Subject: Arc-welding robot arm, about 1,000 a year

Hello,

We build welding cells for makers of trailers and farm machinery. We need a six-axis robot arm with its MIG torch, about 1,000 a year. We supply positioner, wire feeder and control cabinet. Our customers' own fitters look after the cells.

The arm must carry 12 kg, with its centre up to 100 mm ahead of the tool flange and 60 mm off the flange's axis. It must reach 1.85 m from its upright axis to the wrist centre, and weld as close in as 0.6 m at shoulder height. Stations stand all round it, so it should turn a full circle about its foot. Speeds: 175°/s on the three main axes, 360°/s on the next two, 500°/s on the last. The torch takes 1.2 mm wire at up to 300 A. The wire should stay within 0.6 mm of the taught path, also when the load on a joint reverses.

The arm with torch may weigh 320 kg. Its foot, sockets included, must fit a pedestal top of 800 x 600 mm. This has three M16 bolts: one 240 mm ahead of the upright axis, two 127 mm behind it and 220 mm to either side. The rear two have 25 mm guide bushings. The tool flange is ISO 9409-1-40-4-M6. Our welding hose is 22 mm thick. The cabinet gives 400 V drives and 24 V.

Spatter, grinding dust and 5 to 45 °C are normal. If the control fails at full speed, the arm itself must stop its three main axes at their ends. A fitter must be able to free any one axis by hand while the drives are off. After six months without mains the arm must still know its position.

We aim at EUR 14,000 per arm with torch, without cabinet. We understand that you have machining, sheet metal, welding, painting and assembly, and the usual foundries, forges, moulders, gear cutters, electronics firms and bearing and drive suppliers.

Kind regards,
Purchasing, welding cells

**Design reasoning**

**1. What 12 kg at 1.85 m asks of the joints**

Axis 1 is upright, axes 2 and 3 lift, and axes 4 to 6 form the wrist. The shoulder lies 150 mm ahead of axis 1, the lower arm is 900 mm long, and the wrist centre is 795 mm forward of axis 3 and 115 mm above it. Stretched, that gives 150 + 900 + 803 = 1,853 mm.

The worst standing load is on axis 2. With estimated masses it is (67 × 0.42 + 31 × 0.95 + 19 × 1.37 + 3 × 1.75 + 12 × 1.90) × 9.81, or about 1,095 N m. Axis 3 sees about 245 N m. On axis 5 the load's centre lies 185 mm out and 60 mm aside: 12 × 9.81 × 0.194 = 23 N m. Axis 6 holds 7 N m.

**2. Motors at the joints, not a linkage**

A parallel linkage would bring the drive of axis 3 down to the shoulder and save 10.7 × 9.81 × 0.9 = 95 N m on axis 2. But with the wrist centre at 0.6 m the elbow folds from straight to 30°. Over that swing the rods would come within about 15° of dead centre at both ends. So motor 3 sits in the elbow.

The wrist motors sit there too, behind the gear case. Out at the wrist, their 5.7 kg would add 45 N m to axes 2 and 3, and make the hand bulky.

**3. Where the price allows costly reducers**

Axes 1 to 3 get bought cycloidal reducers, whose own bearings carry the arm. A forked lower arm would need further bearings and aligned seats, so ours is one-sided. The wrist runs on spur and bevel gears, with one small planetary reducer in the hand; three more cycloidal units would work against the price.

| Axis | Needs, N m | Rated / peak, N m | Motor to joint |
|---|---|---|---|
| 1 | acceleration only | 980 / 2,450 | 133 |
| 2 | 1,095 | 1,110 / 3,060 | 146 |
| 3 | 245 | 380 / 1,030 | 126 |
| 4 | 23 | 45 / 110 | 65 |
| 5 | 23 | 30 / 65 | 36 |
| 6 | 7 | 12 / 28 | 47 |

The limit on axis 2 is the motor: 9.55 × 145.6 × 0.8 = 1,112 N m; the reducer is rated 1,225. On axis 1 the tilting load is about 1,300 N m, against main bearings for 3,920.

**4. A full turn about the foot, with a stop**

A fixed stop would take its own width out of the turn. Instead a pin under the turret tips a loose dog onto one of two anvils in the base, and is stopped 2° past 180° either way. At peak torque the pin bears 2,450 / 0.174 = 14 kN, or 14,000 × 60 / 2,155 = 390 MPa in bending, against about 650 at yield (42CrMo4, quenched and tempered). A hit at full speed bends it, and it is replaced. Axes 2 and 3 run into rubber dampers on the lower arm.

The motor cables rise through the hollow reducer. Below it they lie in a loose spiral that winds and opens as the arm turns. A loop outside would hang in the spatter.

**5. Stiff iron low down, light alloy at the elbow**

Base, frame, lower arm and forearm tube are ductile iron. An aluminium lower arm of the same section would bend about 2.4 times as much (170 against 70 GPa), and the mass limit leaves room for iron. Elbow housing and nose are aluminium, since each kilogram there loads axis 2 at 0.9 m. The lower arm is hollow and carries the cables.

**6. Two shafts through the forearm, and the play they bring**

Two concentric shafts run inside the forearm tube to the wrist, where spiral bevel gears tilt the hand and drive the last axis. The last 5:1 of axis 6 sits in the hand. At 12 N m the 10 mm inner shaft then carries 1 N m and its twist shows as 2.3 arcmin at the flange. With that reduction ahead of the shaft, the twist would be 25 times as large, about 1°.

On axes 4 and 6 the spur teeth run as hardened, since grinding them costs. They need 0.07 modules of play. On axis 5 the three meshes would then add up to 1.2 + 4.9 + 4.5 = 10.6 arcmin, or 1.1 mm at the wire, 353 mm out. So its spur teeth are ground and have 0.03 modules of play, and its bevel gears, cut for 0.025 modules, are shimmed closer, to 0.015. That leaves 0.5 + 2.1 + 2.7 = 5.3 arcmin, or 0.55 mm. Shims in steps of 0.05 mm would shift the play by over 3 arcmin each, so those of the bevel gears come in steps of 0.01 mm.

**7. The hose beside the wrist**

A hollow wrist could take the 22 mm hose inside, but every gear and bearing would grow round it, and the forearm's bore is full of shafts. So the hose runs over a steel guide on the elbow and hangs free to the torch, which sits 85 mm off axis 6. The price is movement: with the hose on, axes 4 and 6 keep to half a turn each way, and axis 5 folds only 60° toward the torch's side. Do your seams allow that?

The torch's neck is a copper tube, 10 mm outside and 6 inside: 50 mm², or 6 A/mm² at 300 A. Silica sleeving and a dead stainless jacket cover it.

**8. Freeing an axis, and remembering its place**

Each motor has a spring brake. A board under the base's rear hatch has a guarded button for each. With the cabinet dead, a portable 24 V battery feeds the buttons. It comes with the arm, is kept charged beside the cell, and plugs into the base's power socket in place of the cabinet's cable. A brake takes 0.8 A at most, so 2 Ah hold one off for 2.5 hours. A second board reads the resolvers, and a 17 Ah battery keeps their count: 17 / 0.0019 = 8,900 h, about a year on paper; we count on ten months.

**How the pieces are made**

- Large housings: sand-cast and milled; 1,000 a year repays patterns. They ask for draft, 3 mm of stock and cores with wide prints.
- Wrist fork and tilt body: investment-cast steel, for closer shape.
- Rear cover: moulded PC-ABS, 3 mm thick, parted along its rim.
- Gears: turned, hobbed and case-hardened, with only seats ground, and on axis 5 the spur teeth too.
- Bevel gears' shims: laser-cut, then lapped to thickness.
- Shafts and trunnions: turned, with their bearing seats ground.
- Sheet covers, brackets, stop dog and guide: laser-cut, and bent or welded where needed.
- Dampers and cable grommet: moulded rubber.
- Torch: turned brass, copper, aluminium and laminate, bent tubes, and a holder sawn from an extrusion.
- Bought: motors, reducers, bevel gears, bearings, seals, sockets, collision sensor, gas valve, contact tip, and the portable battery, which the model leaves out.

**Assembly and service**

1. Fit reducer 1 to the frame, and the frame to the base.
2. Add reducer 2, motors 1 and 2, and the lower arm with its dampers.
3. On a bench, build forearm, nose and gears as one unit, then the wrist, measuring the bevel gears' play to pick their shims; join both to the elbow housing and add its motors and reducer 3.
4. Hoist the upper arm on and fill with oil; then draw in the harnesses from below, and fit boards and covers.
5. Set the turn counts at the zero marks.
6. On site, fit guide, torch and hose.

The hatch lifts off with both boards. The guide comes off with its hose to free the rear cover. Neck, diffuser, tip and nozzle unscrew.

**Check against the brief**

- 12 kg at the stated offsets: not yet met. On estimated masses, and without the hose's weight, axis 2 holds it stretched out, with only 1% in hand, which 1.5 kg of hose 1 m out uses up: motor 2 must get stronger.
- Reach: met, 1,853 mm out and 506 mm in.
- Turn about the foot: met for the bare arm, 180° each way. How the hose on the floor follows is to be tested with the feeder in its place.
- Speeds: to be tested. Even with one axis moving at a time, all motors but that of axis 5 must run above their rated 3,000 rpm, motor 2 at 4,250. Their maker must confirm the torque there, or they must change.
- Wire within 0.6 mm: not yet met. Where the load on axis 5 reverses, 0.6 mm at 353 mm allows its three meshes 5.8 arcmin together, and they have 5.3, or 0.55 mm. The outer shaft's twist adds 0.13 arcmin per N m, so a load swing of 4 N m takes up the rest: the shaft must be stiffer, or the play smaller. Just 0.01 mm more between the outer shaft and the bevel pinion beside it would use up the 0.5 arcmin left, so this play has to be measured on every arm. Whether gears set so close still run freely at 5 °C has to be tested. Axes 1 and 4 have to be measured: one arcmin of play in reducer 1 would move the wire 0.64 mm at 1,853 + 353 mm, so it must have under 0.75, as its motor's gears add 0.18; and axis 4's 5.0 arcmin, which also tilt axis 5 by 2.1, move it 0.56 mm.
- 300 A: to be tested, once you name the duty cycle and the neck's heat is worked out.
- Wire, hose and supply: met, with a 1.2 mm tip, a 44 mm guide for the 22 mm hose, 400 V motors and 24 V brakes.
- Mass: met by estimate, 289 kg of 320.
- Foot: met, 706 x 514 mm with sockets. Bolts and tool flange: met.
- Stopping at full speed: not yet met. Axis 1 loses its pin, and the dampers are worked hard. That of axis 2 takes up to 130 kN at 174 mm, or 22.6 kN m, but reducer 1's main bearings are rated for 3.92: the stop must be softer, or the bearings larger.
- Freeing an axis: met for axes 1 to 3 and 6. Someone pinned by the arm must be freed with the cabinet dead too, which takes the portable battery, so it must be kept charged. Axes 2 and 3 sink once freed, so the arm must be held first. Turning axis 4 or 5 by hand also moves the axes after it, since their gears are coupled. Can your customers' fitters work with that?
- Six months without mains: met by calculation.
- Spatter, dust and temperature: to be tested. The cables' tight bend where the spiral rises is the part to watch.
- EUR 14,000: not costed; quotes must settle it before release. Unground teeth on axes 4 and 6, the geared wrist and the outside hose serve it; axis 5's ground teeth and the brake battery add to the bill.

design.py (build123d, millimetres) builds the pieces and their assembly, and ends with product, the parts list, where each made piece names the folder of its shop programs. Its other words: bodies: what moves as one, the first standing still; joins: how the copies of a body hold; joints: a tree, each at 0 in the pose drawn; stops: copies that meet at the end of a range; couples: gears, screws, belts and cables; followers: pushed along until they touch; cables: drawn only; order: each copy with the way it comes from, and how far; show: about six seconds of the product at work; stands: false if it is held, hung or bolted down; mounted: what a wall, door or bench holds; pushed: stays until it is moved on; yearly: how many are made in a year; spec: the ratings, loads, sizes and flows of such a product; drives: what moves each axis; tools: tool points with their payload; harnesses: wires and cables with their ends, holds and runs, cut to length; tolerances: datums, sizes and fits that matter, by piece. Part 1 of 5:

FILE: design.py
"""Six-axis arc-welding robot, 12 kg at 1.85 m, with its MIG torch and cable guide.

Positioner, wire feeder, power source and controller are machines of their own.
Each link has a frame of its own: x forward, y to the robot's left, z up, as it stands with the lower arm upright and the forearm level.
"""

import functools
import math
from typing import NamedTuple

from build123d import *
from build123d.topology import SkipClean


# ---------------------------------------------------------------- axes
SHOULDER = (150, 0, 445)  # axis 2, from the foot
LOWER_ARM = 900
ELBOW_OFFSET = 115
FOREARM = 795
HAND = 85
POSE = (-30, 35, 12, 0, 48, -30)
RANGES = ((-180, 180), (-95, 155), (-180, 75), (-400, 400), (-120, 120), (-400, 400))
SPEEDS = (175, 175, 175, 360, 360, 500)

# ---------------------------------------------------------------- fits and standards
STOCK = 3  # left on castings for machining
DRAFT = 1.5
SLIP = 0.03  # a pilot under its bore
PILOT_PLAY = 0.08  # a reducer's pilot under its bore
GRIP = 0.008  # a ground bearing seat over its ring, k5
TIGHT = 0.015  # a pressed hub under its shaft's size
SNUG = 0.008  # a housing under its bearing's outer ring, M6
EASY = 0.012  # a housing over an outer ring that slides in, G6
PRESS = 0.04
SLOT_PLAY = 0.5  # each way along a dowel's slot
PIN_POSITION = 0.02  # the zone for the tool flange's pilot, and for the hole of the dowel that drives it
SHIM = 0.5  # picked at assembly in steps of 0.05, and under the bevel wheels of 0.01
END_PLAY = 0.4  # along the centre gear, the countershaft and both drive shafts, for the scatter of lengths and for heat
MESH_PLAY = 0.3  # a pinion's motor is shifted in its seat to set the gear play
# A mesh's play in modules. The spur gears run as hardened: theirs takes up 0.05 of distortion with run-out, centre error and a cold start.
# Those of axis 5 are ground. Its bevel gears are drawn as cut, and shimmed closer at assembly, to 0.015.
BACKLASH, GROUND_PLAY, BEVEL_PLAY, SPLINE_PLAY = 0.07, 0.03, 0.025, 0.02  # bevel gears are lapped, and set by shims
GASKET = (3, 2)  # foam, and the rebate that it lies in
LEAD_IN = 0.5
FLAT_CORNER = 8
PITCH = {3: 0.5, 4: 0.7, 5: 0.8, 6: 1, 8: 1.25, 10: 1.5, 16: 2}
CLEAR = {3: 3.4, 4: 4.5, 5: 5.5, 6: 6.6, 8: 9, 10: 11, 16: 18.5}
CAP_HEADS = {3: (5.5, 2.5), 4: (7, 3), 5: (8.5, 4), 6: (10, 5), 8: (13, 6), 10: (16, 8)}  # ISO 4762: head, key
BUTTON_HEADS = {4: (7.6, 2.2, 2.5), 6: (10.5, 3.3, 4)}  # ISO 7380: head, height, key
# DIN 471: groove, ring, slot, lug, back, plier hole, gap
CIRCLIPS = {10: (9.6, 1, 1.1, 3.3, 1.8, 1.5, 2.4), 12: (11.5, 1, 1.1, 3.3, 1.8, 1.7, 2.4), 15: (14.3, 1, 1.1, 3.6, 2.2, 1.7, 2.4),
            18: (17, 1.2, 1.3, 3.9, 2.4, 2, 3.6), 20: (19, 1.2, 1.3, 4, 2.6, 2, 3.6)}
SPLINE_MODULE, SPLINE_DEPTH, HUB_PILOT, RUN_OUT = 0.5, 0.75, 2.5, 6.5  # the flanks bear 40 MPa at most
HEXAGON, HEXAGON_CORNERS = 13, 14.8  # drives the hubs of axis 6 that leave a hob no run-out
BEARINGS = {"6900": (10, 22, 6), "71901": (12, 24, 6), "NA4901": (12, 24, 13), "NA4903": (17, 30, 13), "6902": (15, 28, 7), "6004": (20, 42, 12),
            "71808": (40, 52, 7), "71914": (70, 100, 16), "6816-2RS": (80, 100, 10)}


class Gear(NamedTuple):
    module: float
    teeth: int
    shift: float = 0
    play: float = BACKLASH

    @property
    def thinned(self):
        return self.module * self.play / 2

    @property
    def radius(self):
        return self.module * self.teeth / 2

    @property
    def tip(self):
        return self.module * (self.teeth + 2 + 2 * self.shift)


class Spline(NamedTuple):
    """A hub's seat. From the face that the hub bears on come a ground pilot, the hob's run-out, and involute teeth up to the shaft's end."""
    d: float
    face: float
    end: float

    def beyond(self, distance):
        return self.face + math.copysign(distance, self.end - self.face)

    @property
    def gear(self):
        return Gear(SPLINE_MODULE, round(self.d / SPLINE_MODULE) - 2, play=SPLINE_PLAY)

    @property
    def teeth(self):
        return sorted((self.beyond(HUB_PILOT + RUN_OUT), self.end))

    @property
    def relief(self):
        return (min(self.beyond(HUB_PILOT), self.beyond(HUB_PILOT + RUN_OUT)), RUN_OUT, self.d - 4.6 * SPLINE_MODULE)


class Servo(NamedTuple):
    side: float
    length: float
    flange: float
    pilot: float
    circle: float
    screw: int
    shaft: float


class Reducer(NamedTuple):
    """Cycloidal unit; heights count from the carrier's output face."""
    flange: float
    case: float
    carrier: float
    heights: tuple  # case's nose, flange from, flange to, case's end
    case_screws: tuple  # circle, count, size
    output_screws: tuple
    bore: float
    sun: float
    planet: float


# ---------------------------------------------------------------- drives
BIG_SERVO = Servo(140, 215, 14, 110, 165, 10, 24)
ELBOW_SERVO = Servo(100, 150, 10, 80, 115, 6, 16)
WRIST_SERVO = Servo(60, 150, 8, 50, 70, 4, 14)
REDUCER_1 = Reducer(244, 200, 176, (6, 29, 45, 65), (226, 24, 8), (150, 24, 8), 68, 81, 44)
REDUCER_2 = Reducer(221, 186, 160, (11, 24, 49, 69), (204, 16, 10), (118, 12, 10), 30, 22, 66)
REDUCER_3 = Reducer(159, 124, 104, (5, 16, 34, 44), (148, 12, 6), (80, 9, 8), 22, 16, 46)
RATIO_1, RATIO_2, RATIO_3, RATIO_6 = 29, 145.6, 126, 5
PINION_1, CENTRE_GEAR = Gear(2, 20), Gear(2, 92)
WRIST_PINION, PINION_5, PINION_6 = Gear(0.8, 11, 0.4), Gear(0.8, 11, 0.4, GROUND_PLAY), Gear(0.8, 29)
COUNTER_WHEEL, WHEEL_5, WHEEL_6 = Gear(0.8, 110, -0.4), Gear(0.8, 165, -0.4, GROUND_PLAY), Gear(0.8, 114)
COUNTER_PINION, WHEEL_4 = Gear(1.25, 17), Gear(1.25, 111)
SHAFT_GEAR, SIDE_GEAR = Gear(1, 41), Gear(1, 31)
SHAFT_GEAR_5, SIDE_GEAR_5 = Gear(1, 41, 0, GROUND_PLAY), Gear(1, 31, 0, GROUND_PLAY)
BEVEL_PINION, BEVEL_WHEEL, MITRE = Gear(2, 12, 0.3, BEVEL_PLAY), Gear(2, 38, -0.3, BEVEL_PLAY), Gear(2, 16, 0, BEVEL_PLAY)
SPIRAL = 30  # of the bevel pinions and wheels
COUNTER_ANGLE, MOTOR_4_ANGLE, MOTOR_5_ANGLE, MOTOR_6_ANGLE = 32, 153, 121, -22
PLANE_4, PLANE_6, PLANE_5, WHEEL_FACE = 66, 76, 87, 7  # the first-stage wheels, along the forearm

# ---------------------------------------------------------------- base
BASE_UNDER, BASE_TOP, BASE_ROOF, BASE_REAR, BOX_TOP, BOX_FLOOR = 6, 145, 120, -397, 140, 24
BASE_BELL = [(0, 6), (175, 6), (170, 50, 40), (150, 100, 60), (108, 136, 20), (100, 151), (0, 151)]
BASE_LEDGE, LEDGE_ROUND = 36, 10  # round the opening in the floor; the harnesses slide over its rim as axis 1 turns
BASE_ROOM = [(0, BASE_LEDGE), (150, BASE_LEDGE, 10), (136, 88, 50), (94, 117, 8), (0, 117)]
FEET = [(240, 0), (-127, 220), (-127, -220)]
FOOT_PAD, FOOT_HEIGHT = 72, 34
# Folded, the robot is hoisted on three eye bolts DIN 580 M16 (700 kg each, 350 kg pulled across): one in each rear foot, one in the frame's rib.
EYE, EYE_SEAT, FOOT_EYES = (16, 28), 36, [(-70, 197), (-70, -197)]
BOX_HALF, MOUTH = 116, (180, 100)
HATCH_X, HATCH, HATCH_COVER = -290, (150, 150), (190, 190)
BOTTOM_SEAT, BOTTOM_COVER, BOTTOM_CIRCLE = 14, 268, 250
SHEET = 3
PLATE, PLATE_THICK, PLATE_Z = (222, 124), 5, 74
POWER_Y, SIGNAL_Y, EARTH_AT = -35, 55, (55, -32)
LUG, LOCK_WASHER = 1, 0.6  # what lies under the earth screw's head
POWER_CUT, POWER_SCREWS, POWER_DEPTH = (86, 35), (103, 32), 18  # bulkhead housing, size 16 B
EARTH_CONTACTS = (-37, 37)  # at the insert's two ends: they mate first, part last, and bond the hood
EARTH_BAR, EARTH_BAR_AT, EARTH_BAR_SCREWS, EARTH_WAYS = (80, 8, 9), (POWER_Y, -32), (-35, 35), [7 * k for k in range(-3, 4)]
BATTERY, BATTERY_AT, BATTERY_REACH = (34, 62), (-315, 47), 23.5
SIGNAL_CUT, SIGNAL_SCREWS, SIGNAL_DEPTH = 20, (20, 20), 14  # M23 square flange
STANDOFF, BOARD = 12, 1.6
MEASURE_BOARD, MEASURE_X = (84, 136), 27
BRAKE_BOARD, BRAKE_X = (48, 136), -45
BUTTON_X, BUTTON_PITCH, BUTTON, BUTTON_BODY = -10, 18, 12, 15
BUTTON_PINS, BUTTON_PIN, BUTTON_HOLE = (-2.54, 2.54), 1.2, 1.5
SLEEVE_TOP, SLEEVE_PILOT = 282, (70, 22)
DRAIN_AT, OIL_WAY, OIL_WAY_AT = (0, 104, 132), 6, (0, 55)
MARK_POST = (24, -150, -126)  # width, and from where to where along y
GASKET_WIDTH = 7
# The frame's stop pin tips the dog over onto one of two anvils, and is stopped 2 degrees past either end of axis 1.
# It bears the drive's peak torque; a run at full speed bends it by 16 at 46 kN, and it is then replaced
DOG_AT, DOG, DOG_TILT, DOG_PIN, ANVIL_TOP = (-168, -26, 148), (52, 16, 12), 38, (8, 32), 180

# ---------------------------------------------------------------- frame
FRAME_FOOT, MOTOR_1_SEAT, MOTOR_1_ANGLE, MOTOR_2_SEAT = 190, 285, 168, 75
SKIRT = [(0, 180), (127, 187), (127, 225, 60), (119, 277, 24), (0, 285)]
RING, RING_RIGHT, RING_LEFT = 148, -30, 45
WEB = [(42, 240), (120, 224, 10), (205, 290, 80), (262, 350), (42, 400)]
NECK_ROOM = [(-12, 280), (52, 280, 6), (66, 266, 6), (146, 270, 8), (148, 299, 6), (188, 303, 6), (200, 332, 5), (150, 325, 40), (100, 332, 8), (-8, 330, 8)]
GUSSET = [(46, 228), (112, 228, 8), (150, 290, 20), (92, 326, 12), (46, 326)]
MOTOR_BOSS = [(115.5, RING_LEFT, 5), (115, 58, 8), (101, 61, 3), (99, 78), (0, 78)]
# Each stop of axis 2 meets its damper 2 degrees past the range, and follows it into its pocket in the lower arm
FRONT_STOP = [(44, 248), (171, 248, 3), (160, 284, 3), (128, 284, 10), (104, 312, 8), (44, 312, 5)]
# The rear stop of axis 2 is an arch from the ring down to the front stop, with a rib up to the ring and a pad under the whole damper.
# A run at full speed brings 570 J. The damper takes that up with 130 kN at most, under which the arch gives by 0.3
REAR_STOP = [(-30, 365, 3), (-30, 338, 8), (44, 338, 14), (44, 300), (92, 300), (92, 338, 10), (34, 392, 6), (6, 373, 20)]
REAR_STOP_RIB, REAR_STOP_PAD = [(-29, 350), (30, 350), (20, 440), (5, 440), (-29, 368, 10)], [(-29.5, 364.7, 3), (-26, 339, 6), (16, 339, 6), (4, 372.2, 3)]
REAR_STOP_SIDES = (-59, -42, -70)  # y of arch, rib and pad
STOP_FACE = -66
LIFTING_RIB, LIFTING_HOLE = [(198, 530), (190, 598, 12), (152, 598, 12), (38, 550, 10), (70, 500)], (172, 52, 579)
WEB_SLOT = [(x, 18, 315) for x in (204, 210, 216)]
STOP_PIN_AT, STOP_PIN, STOP_STUD = (172, 26, 258), (28, 72), (24, 1.5, 24)
CENTRE_BEARING_Z, CENTRE_SEAL_Z = 252, 264
BRACKET = (20, 60, 12, 2.5)  # width, leg, screw to leg, sheet
TIE_NOTCH = (10, 6, 3)  # from the leg's end, width, depth
GROMMET, GROMMET_HOLES = (72, 14, 3), ((12, 12), (-11, 15))  # bore, height, roof; y and diameter of each bundle

# ---------------------------------------------------------------- lower arm
ARM_PARTING = -135
# z, half width, half width of the belly, y of belly, crease, ridge and back
ARM_ROWS = [(0, 96, 56, -78, -88, -141, -160), (90, 86, 50, -74, -86, -141, -170), (190, 77, 42, -56, -88, -141, -177),
            (300, 73, 40, -54, -96, -142, -180), (420, 72, 38, -66, -105, -144, -183), (560, 71, 36, -91, -116, -151, -188),
            (700, 72, 36, -114, -125, -158, -192), (800, 74, 38, -120, -127, -160, -192), (900, 76, 40, -121, -127, -160, -190)]
SHOULDER_FACE, ELBOW_FACE = -42, -116  # where the reducers' carriers bear
SHOULDER_HUB = [(0, -44), (27, -44, 3), (29, -29), (108, -29), (111, -135), (108, -146, 10), (88, -168, 6), (0, -168)]
ELBOW_HUB = [(0, -118), (27, -118, 3), (28, -109), (83, -109), (84, -135), (82, -168, 20), (68, -195, 6), (0, -195)]
SHOULDER_FLOOR, ELBOW_FLOOR = -66, -141
HUB_RELIEF, HUB_CAP = (54, 2), (19, 6)  # the hubs' middles are sunk, and their locating holes closed by sealing caps
HUB_GROOVE = (67, 1.5, 61)  # O-ring 62 x 2, inside the screws
OVAL, OVAL_Z = (80, 32), 388
# the room inside: z, half width, half width of the belly, y of belly, crease and back
ARM_ROOM = [(92, 74, 56, -94, -106, -158), (190, 68, 42, -92, -104, -162), (300, 65, 37, -62, -100, -172), (420, 64, 35, -73, -109, -176),
            (560, 63, 34, -99, -121, -181), (700, 63, 36, -131, -143, -182), (835, 64, 40, -140, -150, -176)]
CABLE_SLOT, CABLE_SLOTS_Z = (110, 46), (275, 675)
LUGS = [(174, -76), (757, -120)]  # z, y of the dampers' pads
LUG_HALF, DAMPER = 22, (36, 44, 30)
DAMPER_SCREW = 10  # from the lug, which leaves the damper 20 of stroke
BUMPER_AT, BUMPER = (74, -128, 255), (42, 16)
ARM_PADS = [([(70, 106), (89, 106, 2), (87, 138, 2), (70, 138)], -98), ([(75, 100), (86, 100), (114, 8, 6), (114, -4, 3), (90, -4)], -118)]  # outline, y
HUB_MOUNTS = [(80, -146, 884), (76, -146, 871)]  # M4 for the calibration tool, on spot faces
DAMPER_SPACER = (6.4, 9, 4)  # the screw is tightened on it, not on the rubber
ARM_CLIPS = [(160, -177), (785, -193)]  # z, y
CLIP_BORES, CLIP_REACH, CLIP_WALL, CLIP_LEGS, CLIP_BAND = (16, 16, 16, 16, 11), 14.5, 2.3, 1.8, (12, 0.8, 1.5)

# ---------------------------------------------------------------- elbow: outlines are y, z, corner radius
CASE = [(-88, 55, 20), (-45, 15, 30), (70, 22, 30), (139, 80, 20), (139, 190, 25), (88, 228, 30), (-36, 228, 30), (-88, 160, 30)]
TRAY = [(-88, -116, 8), (139, -102, 22), (139, 190, 25), (88, 228, 30), (-88, 228, 24)]
MOTOR_ROOM = [(-33, -98, 8), (130, -92, 14), (130, 186, 16), (85, 220, 22), (-80, 220, 14), (-80, 96, 8), (-33, 96, 8)]
WINDOW = [(-30, -86, 8), (118, -86, 8), (118, 30, 8), (72, 14, 20), (-30, 8, 8)]
MOTOR_3_ROOM = [(-31, -42, 3), (121, -42, 6), (121, 42, 6), (-31, 42, 3)]  # 4 clear of the motor
TRAY_FRONT, MOTOR_WALL, GEAR_FLOOR, CASE_FACE, CASE_TOP, CASE_LEFT, CASE_RIGHT = 60, 52, 64, 100, 229, 136, -85
BARREL, BARREL_FACE, BARREL_BACK, MOTOR_3_SEAT, ADAPTER, ADAPTER_PORT = 92, -110, -39, -38, 136, -63
NOSE_SCREWS = [(-4, 213), (66, 213), (125, 178), (125, 92), (68, 44), (-14, 31), (-70, 60), (-63, 171)]
NOSE_SEAT, NOSE_END = 114, 256
NOSE_MOUNTS = [(139, y, 195) for y in (45, 95)]  # M6, for the user's equipment
BARREL_MOUNTS = [(85, y, -31) for y in (-94, -65)]  # M4, for the calibration tool
NOSE_ROWS = [(97, 0.97, 25, 121), (127, 0.96, 25, 121), (140, 0.86, 25, 121), (160, 0.5, -6, 112)]  # x, share of the case's outline, y and z that it shrinks to
NOSE_CONE = [(0, 110), (80, 110), (77, 160), (68, 212, 20), (57, 222, 4), (56, 259), (0, 259)]
COVER_SCREWS = [(128, 62), (128, -70), (128, 178), (-77, 120), (-58, -104)]
COVER_WALL, COVER_LIP, COVER_CHANNELS = 3, 14, (0, 0, 0, 180, 90)  # the way that each screw's channel opens
COVER_ROUND, SHUT_OFF = COVER_WALL / 2, 5  # its inside corners, and the lean of faces on which its mould shuts
# x, right, left, bottom, top, corner radius
UPPER_LOBE = [(-2, -85, 126, 30, 225, 56), (-284, -76, 106, 44, 213, 40)]
LOWER_LOBE = [(-2, -81, 137, -100, 84, 24), (-95, -77, 134, -91, 62, 27), (-230, -72, 130, -62, 24, 34)]
UPPER_END, LOWER_END = 26, 24
STOP_PLATE = [(62, 161, 4), (62, 73, 4), (104, 73, 10), (104, 26, 4), (165, 34, 4), (165, 76, 4), (86, 161, 4)]  # x, z
STOP_PLATE_THICK, STOP_PLATE_SCREWS, STOP_CLIP_Z = 20, [(73, 84 + 22 * k) for k in range(4)], 62
VALVE_AT, VALVE_TILT, VALVE_SCREWS = (58, 136, 160), 25, [(58, 122), (58, 178)]
GUIDE_Y, GUIDE_WIDTH, GUIDE_FRONT = 58, 44, 95
GUIDE_PATH = [(300, 12, 200), (215, 93, 100), (118, 0, 0)]  # straight, then a bend's angle and inside radius
GUIDE_CREST = [(-534, -70), (-580, 40, 200), (-600, 150, 90), (-545, 217, 12), (-330, 234, 2), (-327, 226, 2), (-215, 251, 60), (70, 251, 6)]
GUIDE_HOLES = [(-350, 212), (-558, 174), (-576, 138)]  # for ties
GUIDE_SCREWS = [(x, GUIDE_Y + side) for x in (15, 72) for side in (-12, 12)]  # the guide lifts off with its hose, to free the rear cover
HOSE, HOSE_Z, STRAP, STRAPS_X = 22, 243.5, (16, 1.5), (-85, -30)
BIGHT_AT, BIGHT = (147, 450), 150  # middle and radius of the hose's slack on the floor, from axis 1
LEAD, LEAD_OFFSET, HOSE_TIE = 5, 14, (7.6, 1.4, 0.5)  # the collision sensor's lead lies beside the hose; a tie's width, thickness and bite

# ---------------------------------------------------------------- forearm, along x from axis 3
TUBE_REAR, TUBE_FRONT, WHEEL_4_X = 121, 695, 102
TUBE_BEARINGS, TUBE_SEAL_X = (124, 226), 245
TUBE_SKIN = [(258, 100), (268, 100), (278, 91), (300, 86), (445, 75), (600, 66), (656, 66), (670, 68), (676, 74), (680, 74)]  # x, diameter
SHAFT_5, SHAFT_6 = (84, 715), (66, 733)
NEEDLE_BEARINGS = (SHAFT_5[0] + 4, SHAFT_5[1] - 11)
SHAFT_SEAL, SHAFT_SEAL_DEPTH, TUBE_CORED = (24, 37, 7), 22, 33  # behind the bearing in each end of the tube
COUNTER_X, COUNTER_RELIEF = (58, 131), 28  # the relief lets the front bearing pass beside the wheel of axis 4

# ---------------------------------------------------------------- wrist, from its centre
FORK_ROWS = [(-108, 114, 114, 56), (-92, 114, 108, 50), (-70, 114, 96, 36), (-40, 108, 92, 24), (0, 100, 94, 12)]  # x, width, height, corner
FORK_HEAD, FORK_HALF, FORK_GAP, FORK_THROAT = 48.5, 54, 50, -27.5
FORK_REAR, FORK_PILOT, FORK_CIRCLE, FORK_SCREWS = -106, 106, 88, (55, 90, 125, 235, 270, 305)
FORK_PAD = (-75, 58.5)  # x and y of the pads for the calibration tool
FORK_PORT = ("+Y", (-76, 45, 28))  # vents the wrist while it is filled through a cover
PINION_Y = SHAFT_GEAR.radius + SIDE_GEAR.radius
# From each bevel pinion's apex: a needle bearing at its head, a preloaded pair for its thrust, and on axis 5 a needle bearing at the side gear
HEAD_BEARING, THRUST_PAIR, TAIL_BEARING, PINION_NUT = (41, 54), (55.5, 61.5, 67.5), (69, 82), 95
PINION_BORE, PINION_SLEEVE_STEP, PINION_FLOOR, PINION_THREAD, RETAINER = 30, 27.8, -68, (10, 0.75), 4
FORK_FLOOR = PINION_FLOOR + 0.4  # the sleeves' steps stand proud of it, so that the retainer clamps them
BEVEL_TOE, PINION_HEAD, MITRE_HEAD = 28, 27.6, 32.4  # the gears are topped to pass their bores
PINION_ROOM = [(-33, 28.2), (-30.5, 26.4), (-29, 24.4), (-27.5, 23.2)]  # floor and diameter of each step round the pinion's head
THROAT_CHAMFER = 4
COVER_CIRCLE, WHEEL_ROOM, WHEEL_FLOOR = 87, 79, 38
TILT_DRUM, TILT_HALF, TILT_EDGE, TILT_NOSE, TILT_FRONT = 52, 24, 3.5, 46, 41
TILT_BEARING_Y, TILT_SEAL_Y, WHEEL_WEB = 30, 25.5, (44.5, 49.5)
WHEEL_CIRCLE, WHEEL_SCREWS, WHEEL_DOWELS, WHEEL_HUB = 22, (75, 135, 225, 285), (0, 180), 35
IDLER_BEARINGS, MITRE_COLLAR, MITRE_STUB, MITRE_TOE, MITRE_FLOOR = (21, 29.5), 21, 9.5, 12, 7.5
# The planetary reducer of axis 6 is screwed into the tilt body up to its shoulder, and locked by a set screw in a spot drilled with it
HAND_THREAD, HAND_SPIGOT, HAND_PILOT, HAND_RING, HAND_LOCK, HAND_FRONT = (36, 1), (23, 29.5), 38, 32, 37, 70.5
HAND_OUTPUT, HAND_CIRCLE = (28, 74), 17  # diameter and face of its output, and the flange's screws
TRUNNION_THREAD, DOWEL = (36, 1), (6, 12)
IDLER_BUSH = (8, 10, 8)
FLANGE, FLANGE_CIRCLE, FLANGE_RECESS = 50, 40, 25  # ISO 9409-1-40-4-M6
RECESS_DEPTH = 8.5  # the standard's 6 stay free for a tool's spigot, over the button heads of the flange's screws

# ---------------------------------------------------------------- torch, from the tool flange
SENSOR, SENSOR_SCREWS = (52, 24), [(-7, -6), (7, -6)]
TORCH_X, TORCH_Z = 15, 85  # so far off axis 6 that torch and hose pass outside the wrist's covers
TORCH_REAR, TORCH_BODY, TORCH_FLAT = -6, (42, 77), 19.5
HOLDER_WIDTH, HOLDER_SCREWS, HOLDER_SEAT, HOLDER_TOP = 42, (46, 61), 42, TORCH_Z - TORCH_FLAT
HOLDER = [(24, -18), (38, -18), (38, 12), (54, 12), (54, HOLDER_SEAT), (83, HOLDER_SEAT), (83, HOLDER_TOP), (39, HOLDER_TOP), (24, 30)]  # x, z
TORCH_DOWEL, SENSOR_DOWELS, SLEEVE_DOWELS = (4, 8), [(0, -13), (0, 17)], (30, 53.5)  # they keep the tool point
INDEX_PIN, INDEX_RADIUS = (2.5, 8), 8.25  # clocks the neck
NUT, NUT_THREAD, NUT_FLUTES = 34, (30, 1), 16
NECK_START, NECK_PATH = 108, (48, 35, 50, 24)  # straight, angle, radius, straight
# The neck is a conductor in silica sleeving in a dead jacket: diameter, wall, and how far each reaches past the path's start and end.
NECK, NECK_SLEEVING, NECK_JACKET = (10, 2, 10, -12), (11.2, 0.6, 0, 0), (13, 0.8, -4, 0)
NOZZLE, NOZZLE_THREAD, TIP_SEAT = (18, 48), (16, 1, 9), 24
NECK_FACE, SOCKET_SPIGOT = 3, (8, 4)  # a brass socket is brazed into the conductor's end, since soft copper doesn't keep a thread
NOZZLE_INSULATOR, DIFFUSER_THREAD = (10.2, 14.6, NECK_FACE), (8, 1, 8)


# ================================================================ places
WAYS = {"+X": ((0, 1, 0), (1, 0, 0)), "-X": ((0, 1, 0), (-1, 0, 0)), "+Y": ((1, 0, 0), (0, 1, 0)),
        "-Y": ((1, 0, 0), (0, -1, 0)), "+Z": ((1, 0, 0), (0, 0, 1)), "-Z": ((1, 0, 0), (0, 0, -1))}


def facing(way, at=(0, 0, 0), spin=0):
    """A place whose z points that way."""
    return Location(Plane(at, *WAYS[way])) * Rot(0, 0, spin)


def point(place, x=0, y=0, z=0):
    return tuple(round(v, 4) for v in (place * Pos(x, y, z)).position)


def heading(place, x=0, y=0, z=1):
    return tuple(round(v, 6) for v in (place * Pos(x, y, z)).position - place.position)


def polar(radius, angle):
    return radius * math.cos(math.radians(angle)), radius * math.sin(math.radians(angle))


def circle_of(way, at, diameter, count):
    """Points on a pitch circle: evenly spaced and straddling its first axis, or at the angles given."""
    angles = [(k + 0.5) * 360 / count for k in range(count)] if isinstance(count, int) else count
    return [point(facing(way, at), *polar(diameter / 2, a)) for a in angles]


def corners(length, width, x=0, y=0):
    return [(x + i * length / 2, y + j * width / 2) for i, j in ((-1, -1), (1, -1), (1, 1), (-1, 1))]


def sense(place, mate, contact):
    """1 if two gears that touch at a point turn the same way about their own z, else -1."""
    runs = [Vector(heading(p)).cross(Vector(contact) - p.position) for p in (place, mate)]
    return 1 if runs[0].dot(runs[1]) > 0 else -1


def meshed(place, gear, mate, mate_gear, contact=None):
    """The place, turned about its z until the gear's teeth lie in the gaps of its mate."""
    contact = contact or tuple((place.position + mate.position) / 2)
    own, other = (math.degrees(math.atan2(p[1], p[0])) for p in (point(q.inverse(), *contact) for q in (place, mate)))
    return place * Rot(0, 0, own - (sense(place, mate, contact) * other * mate_gear.teeth + 180) / gear.teeth)


# ================================================================ outlines
def outline(points, plane=Plane.XY):
    """A face through corners (u, v) or (u, v, radius)."""
    spots, ends = [Vector(*p[:2]) for p in points], []
    for k, here in enumerate(spots):
        radius = points[k][2] if len(points[k]) > 2 else 0
        back, on = (spots[k - 1] - here).normalized(), (spots[(k + 1) % len(spots)] - here).normalized()
        if radius:
            half = math.radians(back.get_angle(on)) / 2
            crown = here + (back + on).normalized() * (radius / math.sin(half) - radius)
            ends.append((here + back * (radius / math.tan(half)), crown, here + on * (radius / math.tan(half))))
        else:
            ends.append((here,))
    edges = []
    for corner, following in zip(ends, ends[1:] + ends[:1]):
        edges += [Edge.make_three_point_arc(*corner)] if len(corner) > 1 else []
        edges.append(Edge.make_line(corner[-1], following[0]))
    face = Face(Wire(edges))
    return plane * (face if face.normal_at().Z > 0 else -face)


def oblong(u0, u1, v0, v1, radius=0):
    return [(u0, v0, radius), (u1, v0, radius), (u1, v1, radius), (u0, v1, radius)]


def disc(diameter, place=Location()):
    return Face(Wire.make_circle(diameter / 2, Plane(place)))


def spin(points, place=Location(), mode=Mode.ADD):
    """Revolves corners (radius, height) about the z of a place."""
    plane = Plane(place)
    revolve(outline(points, Plane(place * Location(Plane.XZ))), Axis(plane.origin, plane.z_dir), mode=mode)


def rod(diameter, start, end, place=Location(), mode=Mode.ADD):
    extrude(disc(diameter, place * Pos(0, 0, start)), end - start, mode=mode)


def pierce(spots, diameter, start, end):
    extrude([disc(diameter, Pos(p[0], p[1], start)) for p in spots], end - start, mode=Mode.SUBTRACT)


def drawn_along_y(face, right, left):
    """A drafted prism on both sides of the face, which lies in the parting."""
    for reach, way in ((-right, -1), (left, 1)):
        if reach:
            extrude(face if face.normal_at().Y * way > 0 else -face, reach, taper=DRAFT)


# ================================================================ turned pieces
class Turned(NamedTuple):
    """Outside and bore as (z, diameter) with z rising; grooves as (z, width, root diameter)."""
    outside: list
    bore: list = []
    grooves: list = []
    edge: float = LEAD_IN

    def broken(self, inside=False):
        """One side, from face to face, with a lead-in on each standing corner."""
        line, sign = (self.bore, -1) if inside else (self.outside, 1)
        path, out = [(line[0][0], line[0][1] - 9 * sign), *line, (line[-1][0], line[-1][1] - 9 * sign)], []
        for before, (z, d), after in zip(path, path[1:], path[2:]):
            if before[0] == z and sign * (d - before[1]) > 2.5 * self.edge and after[1] == d:
                out += [(z, d - 2 * sign * self.edge), (z + self.edge, d)]
            elif after[0] == z and sign * (d - after[1]) > 2.5 * self.edge and before[1] == d:
                out += [(z - self.edge, d), (z, d - 2 * sign * self.edge)]
            else:
                out.append((z, d))
        return out


def steps(start, *lands):
    """Cylinders one after another, each (diameter, where it ends)."""
    line = []
    for diameter, end in lands:
        line += [(start, diameter), (end, diameter)]
        start = end
    return line


def clip_groove(shaft, face, side):
    """The groove of a circlip that bears on a face and lies on that side of it."""
    root, _, slot = CIRCLIPS[shaft][:3]
    return (face if side > 0 else face - slot, slot, root)


def turn(shape):
    inner = shape.broken(True) if shape.bore else [(shape.outside[0][0], 0), (shape.outside[-1][0], 0)]
    spin([(d / 2, z) for z, d in shape.broken() + inner[::-1]])
    for z, width, root in shape.grooves:
        spin(oblong(root / 2, root / 2 + 3, z, z + width), mode=Mode.SUBTRACT)


# ================================================================ milled and drilled features
class Cut(NamedTuple):
    """A feature that a tool coming from `way` makes. Holes begin at `at`; faces, flats and spot faces end there."""
    kind: str
    way: str
    at: tuple
    d: float
    depth: float
    other: float = 0  # the opening that is there before, a groove's inside, a flat's width, a fine pitch, a slot's angle
    through: bool = False


def faced(way, at, d, opening=0, height=STOCK + 2):
    return Cut("face", way, at, d, height, opening)


def flat(way, at, length, width, height=STOCK + 2):
    return Cut("flat", way, at, length, height, width)


def pocket(way, at, d, depth, opening=0):
    return Cut("pocket", way, at, d, depth, opening)


def seat(way, at, d, depth, opening=0):
    """A fitting bore with a lead-in."""
    return Cut("seat", way, at, d, depth, opening)


def drilled(way, spots, d, depth, kind="hole", through=True):
    return [Cut(kind, way, at, d, depth, 0, through) for at in spots]


def tapped(way, spots, d, depth, through=False, pitch=0):
    return [Cut("tap", way, at, d, depth, pitch or PITCH[d], through) for at in spots]


def dowel_holes(way, spots, dowel=DOWEL):
    """Reamed for half of the dowel's length."""
    return drilled(way, spots, dowel[0], dowel[1] / 2 + 0.5, "ream", False)


def dowel_slot(way, at, d, depth, angle=0):
    """For a second dowel, or one beside a pilot. It points at the first, so that their distance may stray."""
    return Cut("slot", way, at, d, depth, angle)


def oil_port(way, at, depth, bore=9, sunk=6):
    """M10 x 1 port for a DIN 908 plug."""
    return [Cut("spot", way, at, 16, sunk), *tapped(way, [at], 10, 11, pitch=1), *drilled(way, [at], bore, depth)]


def zero_mark(way, at):
    """A dot on each side of a joint. The two face each other at the joint's zero, where the resolvers' count of turns is set."""
    return Cut("hole", way, at, 3, 1.5)


def hexagon(way, at, across, height):
    """Milled on a shaft from its end, down to a shoulder."""
    return Cut("hexagon", way, at, across, height)


def hex_corners(across):
    return [polar(across / math.sqrt(3), 60 * k) for k in range(6)]


def drill_depth(cut):
    """How far the drill's full diameter goes."""
    if cut.kind == "tap":
        return cut.depth + (2 if cut.through else 2.5) * cut.other
    return cut.depth + (1 if cut.through or cut.kind == "ream" else 0)


def cutter_room(cut):
    """What the tools of a feature sweep."""
    r, deep = cut.d / 2, cut.depth
    if cut.kind == "flat":
        room = Solid.extrude(outline(oblong(-r, r, -cut.other / 2, cut.other / 2, FLAT_CORNER)), (0, 0, deep))
        return facing(cut.way, cut.at) * room
    if cut.kind == "hexagon":
        room = Solid.extrude(Face(Wire.make_circle(r + 6), [outline(hex_corners(cut.d)).outer_wire()]), (0, 0, deep))
        return facing(cut.way, cut.at) * room
    if cut.kind == "slot":
        with BuildSketch(mode=Mode.PRIVATE) as slot:
            SlotCenterToCenter(2 * SLOT_PLAY, cut.d)
        return facing(cut.way, cut.at, cut.other) * Solid.extrude(slot.face(), (0, 0, -deep))
    core = r - {"tap": cut.other / 2, "ream": 0.1}.get(cut.kind, 0)
    tip = [(core, -drill_depth(cut)), (0, -drill_depth(cut) - core * math.tan(math.radians(20)))]
    section = {"face": oblong(0, r, 0, deep), "spot": oblong(0, r, 0, deep), "pocket": oblong(0, r, -deep, 0),
               "groove": oblong(cut.other / 2, r, -deep, 0), "thread": oblong(0, r, -deep, 0),
               "seat": [(0, 0), (r + LEAD_IN, 0), (r, -LEAD_IN), (r, -deep), (0, -deep)],
               "sink": [(0, 0), (r, 0), (0, -r)], "hole": [(0, 0), (r, 0), *tip],
               "tap": [(0, 0), (r, 0), (r, -deep), (core, -deep), *tip],
               "ream": [(0, 0), (r, 0), (r, -deep), (core, -deep), *tip]}[cut.kind]
    return facing(cut.way, cut.at) * Solid.revolve(outline(section, Plane.XZ), 360, Axis.Z)


def machine(cuts):
    with SkipClean():
        add([cutter_room(cut) for cut in cuts], clean=False, mode=Mode.SUBTRACT)


# ================================================================ teeth
def half_tooth(gear, radius, teeth=None):
    """Half the angle that a 20 degree involute tooth covers at a radius, in degrees."""
    pressure, pitch_radius = math.radians(20), gear.module * (teeth or gear.teeth) / 2
    thick = gear.module * (math.pi / 2 + 2 * gear.shift * math.tan(pressure)) - gear.thinned
    local = math.acos(min(pitch_radius * math.cos(pressure) / radius, 1))
    return math.degrees(thick / 2 / pitch_radius + math.tan(pressure) - pressure - math.tan(local) + local)


def tooth_heights(gear):
    return [gear.module * (gear.shift + h) for h in ((-1.25, -0.6, -0.1, 0.45, 1) if gear.teeth < 25 else (-1.25, 0, 1))]


def toothed(gear, z):
    """The section of a spur gear, with a tooth on x."""
    flank = [(gear.radius + h, half_tooth(gear, gear.radius + h)) for h in tooth_heights(gear)]
    flanks = [[(*polar(r, side * a + k * 360 / gear.teeth), z) for r, a in flank[::-side]] for k in range(gear.teeth) for side in (-1, 1)]
    return Face(Wire([edge for here, after in zip(flanks, flanks[1:] + flanks[:1])
                      for edge in (*(Edge.make_three_point_arc(*here[i:i + 3]) for i in range(0, len(here) - 1, 2)), Edge.make_line(here[-1], after[0]))]))


def hob(gear, start, end):
    gaps = Face(Wire.make_circle(gear.tip / 2 + 1, Plane.XY.offset(start)), [toothed(gear, start).outer_wire()])
    with SkipClean():
        extrude(gaps, end - start, dir=(0, 0, 1), clean=False, mode=Mode.SUBTRACT)


def broach_section(spline):
    """The corners of a hub's spline, whose gaps are narrower than the shaft's teeth."""
    gear, bore = spline.gear, spline.d / 2 - SPLINE_DEPTH
    flank = [(r, half_tooth(gear, r) - math.degrees(GRIP / 2 / r)) for r in (bore - 0.15, bore + 0.15, bore + 0.45, bore + 0.8)]
    return [polar(r, side * a + k * 360 / gear.teeth) for k in range(gear.teeth) for side in (-1, 1) for r, a in flank[::-side]]


def broach(section, start, end):
    with SkipClean():
        extrude(outline(section, Plane.XY.offset(start)), end - start, clean=False, mode=Mode.SUBTRACT)


def bevel_flank(gear, mate):
    """The rays from the apex through a tooth's flank, for shafts at a right angle: radians off the axis, and degrees round it."""
    cone, distance = math.atan2(gear.teeth, mate.teeth), math.hypot(gear.radius, mate.radius)
    return [(cone + math.atan(h / distance), half_tooth(gear, gear.radius / math.cos(cone) + h, gear.teeth / math.cos(cone)) / math.cos(cone))
            for h in tooth_heights(gear)]


def bevel_teeth(gear, mate, start, end, mode=Mode.INTERSECT):
    """Straight bevel teeth that run to an apex at the origin."""
    flank = [(math.tan(slope), angle) for slope, angle in bevel_flank(gear, mate)]
    tooth = [(r, -a) for r, a in flank] + flank[::-1]
    loft([outline([polar(r * z, a + k * 360 / gear.teeth) for k in range(gear.teeth) for r, a in tooth], Plane.XY.offset(z))
          for z in (start, end)], ruled=True, mode=mode)


def spiral_gaps(gear, mate, hand):
    """Cuts the gaps of a spiral bevel gear whose apex is the origin; at the heel a tooth lies on x."""
    cone, distance, pitch = math.atan2(gear.teeth, mate.teeth), math.hypot(gear.radius, mate.radius), 360 / gear.teeth

    def ray(slope, angle, share):
        twist = hand * math.degrees(math.tan(math.radians(SPIRAL)) * math.log(share) / math.sin(cone))
        return Vector(*polar(math.sin(slope), angle + twist), math.cos(slope))

    def corner(slope, angle, share):
        across, reach = ray(cone, pitch / 2, share), share
        for _ in range(3):
            along = ray(slope, angle, reach)
            reach = share / along.dot(across)
        return along * reach * distance

    def section(share):
        flank = bevel_flank(gear, mate)
        sides = [corner(slope, angle, share) for slope, angle in flank], [corner(slope, pitch - angle, share) for slope, angle in flank[::-1]]
        return Face(Wire([edge for here, after in (sides, sides[::-1]) for edge in (Edge.make_spline(here), Edge.make_line(here[-1], after[0]))]))

    gap = loft([section(share) for share in (0.67, 0.76, 0.85, 0.95, 1.06)], mode=Mode.PRIVATE)
    with SkipClean():
        add([Rot(0, 0, k * pitch) * gap for k in range(gear.teeth)], clean=False, mode=Mode.SUBTRACT)


BASE = Rot(0, 0, -90)
FRAME = BASE * Rot(0, 0, POSE[0])
LOWER = FRAME * Pos(SHOULDER) * Rot(0, POSE[1], 0)
ELBOW = LOWER * Pos(0, 0, LOWER_ARM) * Rot(0, POSE[2], 0)
FORE = ELBOW * Pos(0, 0, ELBOW_OFFSET) * Rot(POSE[3], 0, 0)
WRIST = FORE * Pos(FOREARM, 0, 0)
TILT = WRIST * Rot(0, POSE[4], 0)
TOOL = TILT * Pos(HAND, 0, 0) * Rot(POSE[5], 0, 0)


# ================================================================ base
BASE_SCREWS = circle_of("+Z", (0, 0, BASE_ROOF), *REDUCER_1.output_screws[:2])
BOTTOM_SCREWS = circle_of("+Z", (0, 0, BOTTOM_SEAT), BOTTOM_CIRCLE, 5)
HATCH_SCREWS = corners(HATCH_COVER[0] - 20, HATCH_COVER[1] - 20)
PLATE_SCREWS = corners(PLATE[0] - 15, PLATE[1] - 44)
BASE_CLIPS = [(-250, -22), (-250, 22)]
BASE_CUTS = [
    *[faced("-Z", (x, y, 0), FOOT_PAD - 4) for x, y in FEET],
    pocket("-Z", (0, 0, BASE_UNDER), BOTTOM_COVER + 4, BOTTOM_SEAT - BASE_UNDER, 204),
    Cut("groove", "-Z", (0, 0, BOTTOM_SEAT), 233, 4, 220),  # O-ring 220 x 5
    faced("-Z", (0, 0, BASE_ROOF), 172, 60),
    *[seat("-Z", (x, y, 0), 25, 10) for x, y in FEET[1:]],  # the foundation's guide bushings
    *drilled("-Z", [(x, y, 0) for x, y in FEET], CLEAR[16], FOOT_HEIGHT + STOCK),  # M16 foundation bolts
    *tapped("-Z", BOTTOM_SCREWS, 6, 15),
    faced("+Z", (0, 0, BASE_TOP + 3), 208, 60),
    seat("+Z", (0, 0, BASE_TOP + 3), REDUCER_1.carrier, 3, 60),
    seat("+Z", (0, 0, BASE_TOP), 80, 4, 60),
    seat("+Z", (0, 0, BASE_TOP - 4), SLEEVE_PILOT[0], SLEEVE_PILOT[1] + 4, 60),
    pocket("+Z", (*OIL_WAY_AT, BASE_TOP), 15, 1.5),  # O-ring 11 x 2
    *drilled("+Z", [(*OIL_WAY_AT, BASE_TOP)], OIL_WAY, BASE_TOP - DRAIN_AT[2] + 1, through=False),
    *oil_port("+Y", DRAIN_AT, DRAIN_AT[1] - OIL_WAY_AT[1] + 3, OIL_WAY + 0.5, 22),
    zero_mark("+Z", (0, MARK_POST[2] - 6, ANVIL_TOP)),
    *[faced("+Z", (x, y, FOOT_HEIGHT), 44, height=12) for x, y in FEET],
    *[Cut("spot", "+Z", (*at, FOOT_HEIGHT), EYE_SEAT, STOCK + 2) for at in FOOT_EYES],
    *tapped("+Z", [(*at, FOOT_HEIGHT) for at in FOOT_EYES], *EYE, True),
    flat("+Z", (HATCH_X, 0, BOX_TOP), HATCH_COVER[0] + 10, HATCH_COVER[1] + 10),
    flat("+Z", (HATCH_X, 0, BOX_TOP - GASKET[1]), *(side + 2 * GASKET_WIDTH + 1 for side in HATCH), GASKET[1]),
    flat("+Z", (BASE_CLIPS[0][0], 0, BOX_FLOOR - 2), 26, 96),
    flat("+Z", (BATTERY_AT[0], BATTERY_AT[1] - 10, BOX_FLOOR - 2), BATTERY[1] + 4, 42),
    *tapped("+Z", [(BATTERY_AT[0], BATTERY_AT[1] - BATTERY_REACH, BOX_FLOOR - 2)], 5, 10),
    *drilled("+Z", [(x, y, BASE_TOP) for x, y, _ in BASE_SCREWS], CLEAR[8], BASE_TOP - BASE_ROOF),
    *tapped("+Z", [(HATCH_X + x, y, BOX_TOP) for x, y in HATCH_SCREWS], 5, 10),
    *tapped("+Z", [(x, y + math.copysign(CLIP_REACH, y), BOX_FLOOR - 2) for x, y in BASE_CLIPS], 5, 10),
    flat("-X", (BASE_REAR, 0, PLATE_Z), 2 * BOX_HALF + 12, 150, 7),
    flat("-X", (BASE_REAR + GASKET[1], 0, PLATE_Z), *(side + 2 * GASKET_WIDTH + 1 for side in MOUTH), GASKET[1]),
    *tapped("-X", [(BASE_REAR, y, PLATE_Z + z) for y, z in PLATE_SCREWS], 5, 11),
    *drilled("-X", [(DOG_AT[0] - 17, *DOG_AT[1:])], DOG_PIN[0], 34, "ream")]


def anvils():
    """A block with a vee for the stop dog to lie in, and a throat round its hub."""
    top, ears, tilt = ANVIL_TOP - DOG_AT[2], 12, math.radians(DOG_TILT)
    low, high = (z * math.tan(tilt) + DOG[1] / 2 / math.cos(tilt) for z in (ears, top))
    with BuildPart() as block:
        extrude(outline(oblong(-17, 17, -58, 58, 6), Plane.XY.offset(-14)), top + 14, taper=DRAFT)
        extrude(outline([(-low, ears), (low, ears), (high, top), (-high, top)], Plane.YZ), 20, both=True, mode=Mode.SUBTRACT)
        loft([outline(oblong(-x, x, -y, y), Plane.XY.offset(z)) for x, y, z in ((7, 12, -10), (8, low, ears))], mode=Mode.SUBTRACT)
    return block.part


def base_skin():
    with BuildPart() as skin:
        spin(BASE_BELL)
        under = Plane.XY.offset(BASE_UNDER)
        box = extrude(outline(oblong(BASE_REAR - 6, -60, -BOX_HALF, BOX_HALF, 10), under), BOX_TOP - 2 - BASE_UNDER, taper=DRAFT, mode=Mode.PRIVATE)
        add(box.fillet(6, box.edges().group_by(Axis.Z)[-1]))
        rim = HATCH_COVER[0] / 2 + 2
        extrude(outline(oblong(HATCH_X - rim, HATCH_X + rim, -rim, rim, 12), Plane.XY.offset(BOX_TOP - 4)), 4 + STOCK, taper=5)
        add(Pos(DOG_AT) * anvils())
        extrude(outline(oblong(-MARK_POST[0] / 2, MARK_POST[0] / 2, *MARK_POST[1:], 5), Plane.XY.offset(ANVIL_TOP - 90)), 90, taper=DRAFT)
        for x, y in FEET:
            place, reach, half = Rot(0, 0, math.degrees(math.atan2(y, x))), math.hypot(x, y), FOOT_PAD / 2
            toe = [(120, -92), (reach + half, -half + 2, 30), (reach + half, half - 2, 30), (120, 92)]
            extrude(place * outline(toe, under), FOOT_HEIGHT + STOCK - BASE_UNDER, taper=4)
            spin([(0, -STOCK), (half - 5, -STOCK), (half - 4, BASE_UNDER), (0, BASE_UNDER)], Pos(x, y))
            loft([place * outline([(-wide, 30), (wide, 30), (wide - 4, top, 5), (4 - wide, top, 5)], Plane.YZ.offset(r))
                  for r, wide, top in ((135, 16, 100), (reach - 28, 13, 40))])  # rib
    return skin.part

def base_core():
    """The room inside, with its prints through the floor, the roof, the hatch and the rear mouth."""
    with BuildPart() as core:
        spin(BASE_ROOM)
        spin([(0, -24), (103, -24), (105, BASE_UNDER), (104, BASE_LEDGE, LEDGE_ROUND), (120, BASE_LEDGE), (120, 40), (0, 40)])
        spin([(0, 110), (32, 110), (30, 180), (0, 180)])
        mouth = oblong(-MOUTH[0] / 2, MOUTH[0] / 2, BOX_FLOOR, BOX_FLOOR + MOUTH[1], 12)
        throat = [(-150, oblong(-MOUTH[0] / 2, MOUTH[0] / 2, 38, 122, 12)), (-66, oblong(-80, 80, 38, 108, 12))]
        loft([outline(shape, Plane.YZ.offset(x)) for x, shape in ((BASE_REAR - 30, mouth), (-200, mouth), *throat)], ruled=True)
        half = HATCH[0] / 2
        extrude(outline(oblong(HATCH_X - half, HATCH_X + half, -half, half, 10), Plane.XY.offset(115)), 55, taper=DRAFT)
    return core.part


def make_base():
    with BuildPart() as base:
        add(base_skin())
        add(base_core(), mode=Mode.SUBTRACT)
        machine(BASE_CUTS)
    return base.part


DOG_CUTS = drilled("+Z", [(0, 0, DOG[2])], DOG_PIN[0] + 0.5, DOG[2])


def make_stop_dog():
    length, width, thick = DOG
    with BuildPart() as dog:
        with BuildSketch():
            with Locations((0, length / 2)):
                SlotCenterToCenter(length, width, rotation=90)
        extrude(amount=thick)
        machine(DOG_CUTS)
    return dog.part


def gasket(opening):
    with BuildPart() as foam:
        with BuildSketch():
            RectangleRounded(*(side + 2 * GASKET_WIDTH for side in opening), FLAT_CORNER)
            RectangleRounded(*opening, 12, mode=Mode.SUBTRACT)
        extrude(amount=GASKET[0])
    return foam.part


def make_cover_gasket():
    return gasket(HATCH)


def make_plate_gasket():
    return gasket(MOUTH)


def make_bottom_cover():
    with BuildPart() as cover:
        rod(BOTTOM_COVER, 0, SHEET)
        pierce(BOTTOM_SCREWS, CLEAR[6], 0, SHEET)
    return cover.part


def make_connector_plate():
    with BuildPart() as plate:
        with BuildSketch():
            RectangleRounded(*PLATE, 8)
            with Locations((POWER_Y, 0)):
                RectangleRounded(*POWER_CUT, 3, mode=Mode.SUBTRACT)
            with Locations((SIGNAL_Y, 0)):
                Circle(SIGNAL_CUT / 2, mode=Mode.SUBTRACT)
        extrude(amount=PLATE_THICK)
        pierce(PLATE_SCREWS, CLEAR[5], 0, PLATE_THICK)
        machine(PLATE_CUTS)
    return plate.part


POWER_HOLES, SIGNAL_HOLES = corners(*POWER_SCREWS, POWER_Y), corners(*SIGNAL_SCREWS, SIGNAL_Y)
BAR_HOLES = [(EARTH_BAR_AT[0] + x, EARTH_BAR_AT[1]) for x in EARTH_BAR_SCREWS]
PLATE_CUTS = [cut for holes, size in ((POWER_HOLES + BAR_HOLES, 4), (SIGNAL_HOLES, 3), ([EARTH_AT], 5))
              for cut in tapped("+Z", [(*at, PLATE_THICK) for at in holes], size, PLATE_THICK, True)]
BUTTONS = [(BUTTON_X, (k - 2.5) * BUTTON_PITCH) for k in range(6)]


def board_holes(size, x=0):
    return corners(size[0] - 10, size[1] - 10, x)


STANDOFFS = board_holes(MEASURE_BOARD, MEASURE_X) + board_holes(BRAKE_BOARD, BRAKE_X)


def make_board_cover():
    with BuildPart() as cover:
        with BuildSketch():
            RectangleRounded(*HATCH_COVER, 10)
        extrude(amount=SHEET)
        pierce(HATCH_SCREWS, CLEAR[5], 0, SHEET)
        pierce(STANDOFFS, CLEAR[3], 0, SHEET)
        pierce([(BRAKE_X + x, y) for x, y in BUTTONS], BUTTON + 0.5, 0, SHEET)
    return cover.part


def bare_board(size, pins=()):
    with BuildPart() as board:
        with BuildSketch():
            Rectangle(*size)
        extrude(amount=BOARD)
        pierce(board_holes(size), 3.2, 0, BOARD)
        if pins:
            pierce(pins, BUTTON_HOLE, 0, BOARD)
    return board.part


def make_measurement_board():
    return bare_board(MEASURE_BOARD)


def make_brake_release_board():
    return bare_board(BRAKE_BOARD, [(x + dx, y) for x, y in BUTTONS for dx in BUTTON_PINS])


# It is pressed into the base; the seal of axis 1 slides over a 15 degree lead-in onto its hardened and ground land.
SLEEVE_FOOT, SLEEVE_LAND = BASE_TOP - SLEEVE_PILOT[1], (CENTRE_SEAL_Z - 6, SLEEVE_TOP - 7.5)
CABLE_SLEEVE = Turned([*steps(SLEEVE_FOOT, (SLEEVE_PILOT[0] + PRESS, BASE_TOP - 4), (79.8, BASE_TOP - 1.5), (74.5, BASE_TOP), (65.6, SLEEVE_LAND[0] - 2)),
                       *steps(SLEEVE_LAND[0], (65, SLEEVE_LAND[1])), (SLEEVE_TOP, 61)],
                      [*steps(SLEEVE_FOOT, (64, SLEEVE_FOOT + 1)), *steps(SLEEVE_FOOT + 9, (57, SLEEVE_TOP))])  # O-ring 75 x 2


def make_cable_sleeve():
    with BuildPart() as sleeve:
        turn(CABLE_SLEEVE)
    return sleeve.part


def tie_notches(end):
    """They keep the cable tie from walking off a bracket's leg: corners (across, along)."""
    (back, wide, deep), half = TIE_NOTCH, BRACKET[0] / 2
    return [oblong(side * (half - deep), side * (half + deep), end - back - wide / 2, end - back + wide / 2, 1) for side in (-1, 1)]


def make_cable_bracket():
    """An angle that the harness is tied to: its foot lies on z = 0 about the screw, its leg stands at +x."""
    width, leg, reach, sheet = BRACKET
    with BuildPart() as bracket:
        section = [(-9, 0), (reach + sheet, 0, 2 * sheet), (reach + sheet, leg), (reach, leg), (reach, sheet, sheet), (-9, sheet)]
        extrude(outline(section, Plane.XZ), width / 2, both=True)
        pierce([(0, 0)], CLEAR[5], 0, sheet)
        extrude([outline(notch, Plane.YZ.offset(reach)) for notch in tie_notches(leg)], sheet, mode=Mode.SUBTRACT)
    return bracket.part


def make_harness_grommet():
    """A cup over the cable sleeve that keeps spatter and dust out of the base. It is slit from its holes to the rim"""
    size, height, roof = GROMMET
    with BuildPart() as grommet:
        spin([(0, height - roof), (size / 2 - 3, height - roof), (size / 2 - 2.5, 0), (size / 2 + 0.4, 0), (size / 2, height, 2), (0, height)])
        for y, hole in GROMMET_HOLES:
            rod(hole, 0, height, Pos(0, y), Mode.SUBTRACT)
        extrude(outline(oblong(-0.3, 0.3, -size, GROMMET_HOLES[0][0])), height, mode=Mode.SUBTRACT)
    return grommet.part


# ================================================================ frame
def on_axis_2(y):
    return (SHOULDER[0], y, SHOULDER[2])


MOTOR_1_AT = (*polar(PINION_1.radius + CENTRE_GEAR.radius, MOTOR_1_ANGLE), MOTOR_1_SEAT)
SHOULDER_FLANGE, GROMMET_Z = SHOULDER_FACE + REDUCER_2.heights[2], CENTRE_SEAL_Z + 10
FRAME_BRACKETS = [("-Y", (60, STOP_FACE, 297), 90), ("+Y", (58, 72, 302), -90)]
# Axis 1 is filled from the top until oil comes to the port in the skirt, two thirds up the centre gear's teeth; it drains through the base.
FRAME_PORTS = [*[("+Y", at) for at in circle_of("+Y", on_axis_2(MOTOR_2_SEAT), 168, (107, 287))], ("+Y", (0, 122, 246)), ("+Z", (0, -82, 278))]
FRAME_CUTS = [
    faced("-Z", (0, 0, FRAME_FOOT), 260, 186, 6),
    seat("-Z", (0, 0, FRAME_FOOT), REDUCER_1.case, 22, 192),
    seat("-Z", (0, 0, CENTRE_BEARING_Z - 2), 100 + EASY, 12 + END_PLAY, 68),
    pocket("-Z", (0, 0, CENTRE_SEAL_Z - 2), 95, 1.5, 68),  # the shoulder bears on the outer ring only
    seat("-Z", (0, 0, CENTRE_SEAL_Z - 0.5), 85, 10.5, 68),
    pocket("-Z", (0, 0, GROMMET_Z), GROMMET[0], GROMMET[1], 68),
    *tapped("-Z", circle_of("+Z", (0, 0, FRAME_FOOT), *REDUCER_1.case_screws[:2]), 8, 16),
    faced("-Z", STOP_PIN_AT, 46, height=22),
    *[Cut("spot", "-Z", at, 10, 34) for at in WEB_SLOT],
    *tapped("-Z", [STOP_PIN_AT], STOP_STUD[0], STOP_STUD[2] + 3, pitch=STOP_STUD[1]),
    faced("-Y", on_axis_2(RING_RIGHT), 236, 174),
    pocket("-Y", on_axis_2(RING_RIGHT), REDUCER_2.flange + 2, SHOULDER_FLANGE - RING_RIGHT, 174),
    seat("-Y", on_axis_2(SHOULDER_FLANGE), REDUCER_2.case, 22, 174),
    *tapped("-Y", circle_of("+Y", on_axis_2(SHOULDER_FLANGE), *REDUCER_2.case_screws[:2]), 10, 18),
    flat("-Y", (60, STOP_FACE, 301), 28, 32),
    *tapped("-Y", [FRAME_BRACKETS[0][1]], 5, 11),
    faced("+Y", on_axis_2(MOTOR_2_SEAT), 204, 56),
    seat("+Y", on_axis_2(MOTOR_2_SEAT), BIG_SERVO.pilot, 5, 56),
    *tapped("+Y", circle_of("+Y", on_axis_2(MOTOR_2_SEAT), BIG_SERVO.circle, 4), 10, 14),
    Cut("spot", "+Y", LIFTING_HOLE, EYE_SEAT, STOCK),
    *tapped("+Y", [LIFTING_HOLE], *EYE),
    flat("+Y", (58, 72, 305), 28, 32),
    *tapped("+Y", [FRAME_BRACKETS[1][1]], 5, 11),
    *[cut for port in FRAME_PORTS for cut in oil_port(*port, 34)],
    *[zero_mark("-Y", at) for at in ((0, -SKIRT[1][0], FRAME_FOOT + 4), (SHOULDER[0] + 122, RING_RIGHT - 2, SHOULDER[2]))],
    flat("+Z", MOTOR_1_AT, 154, 156, 7),
    seat("+Z", MOTOR_1_AT, BIG_SERVO.pilot + MESH_PLAY, 5),
    pocket("+Z", (*MOTOR_1_AT[:2], MOTOR_1_SEAT - 5), 50, 55),
    *tapped("+Z", circle_of("+Z", MOTOR_1_AT, BIG_SERVO.circle, 4), 10, 14)]
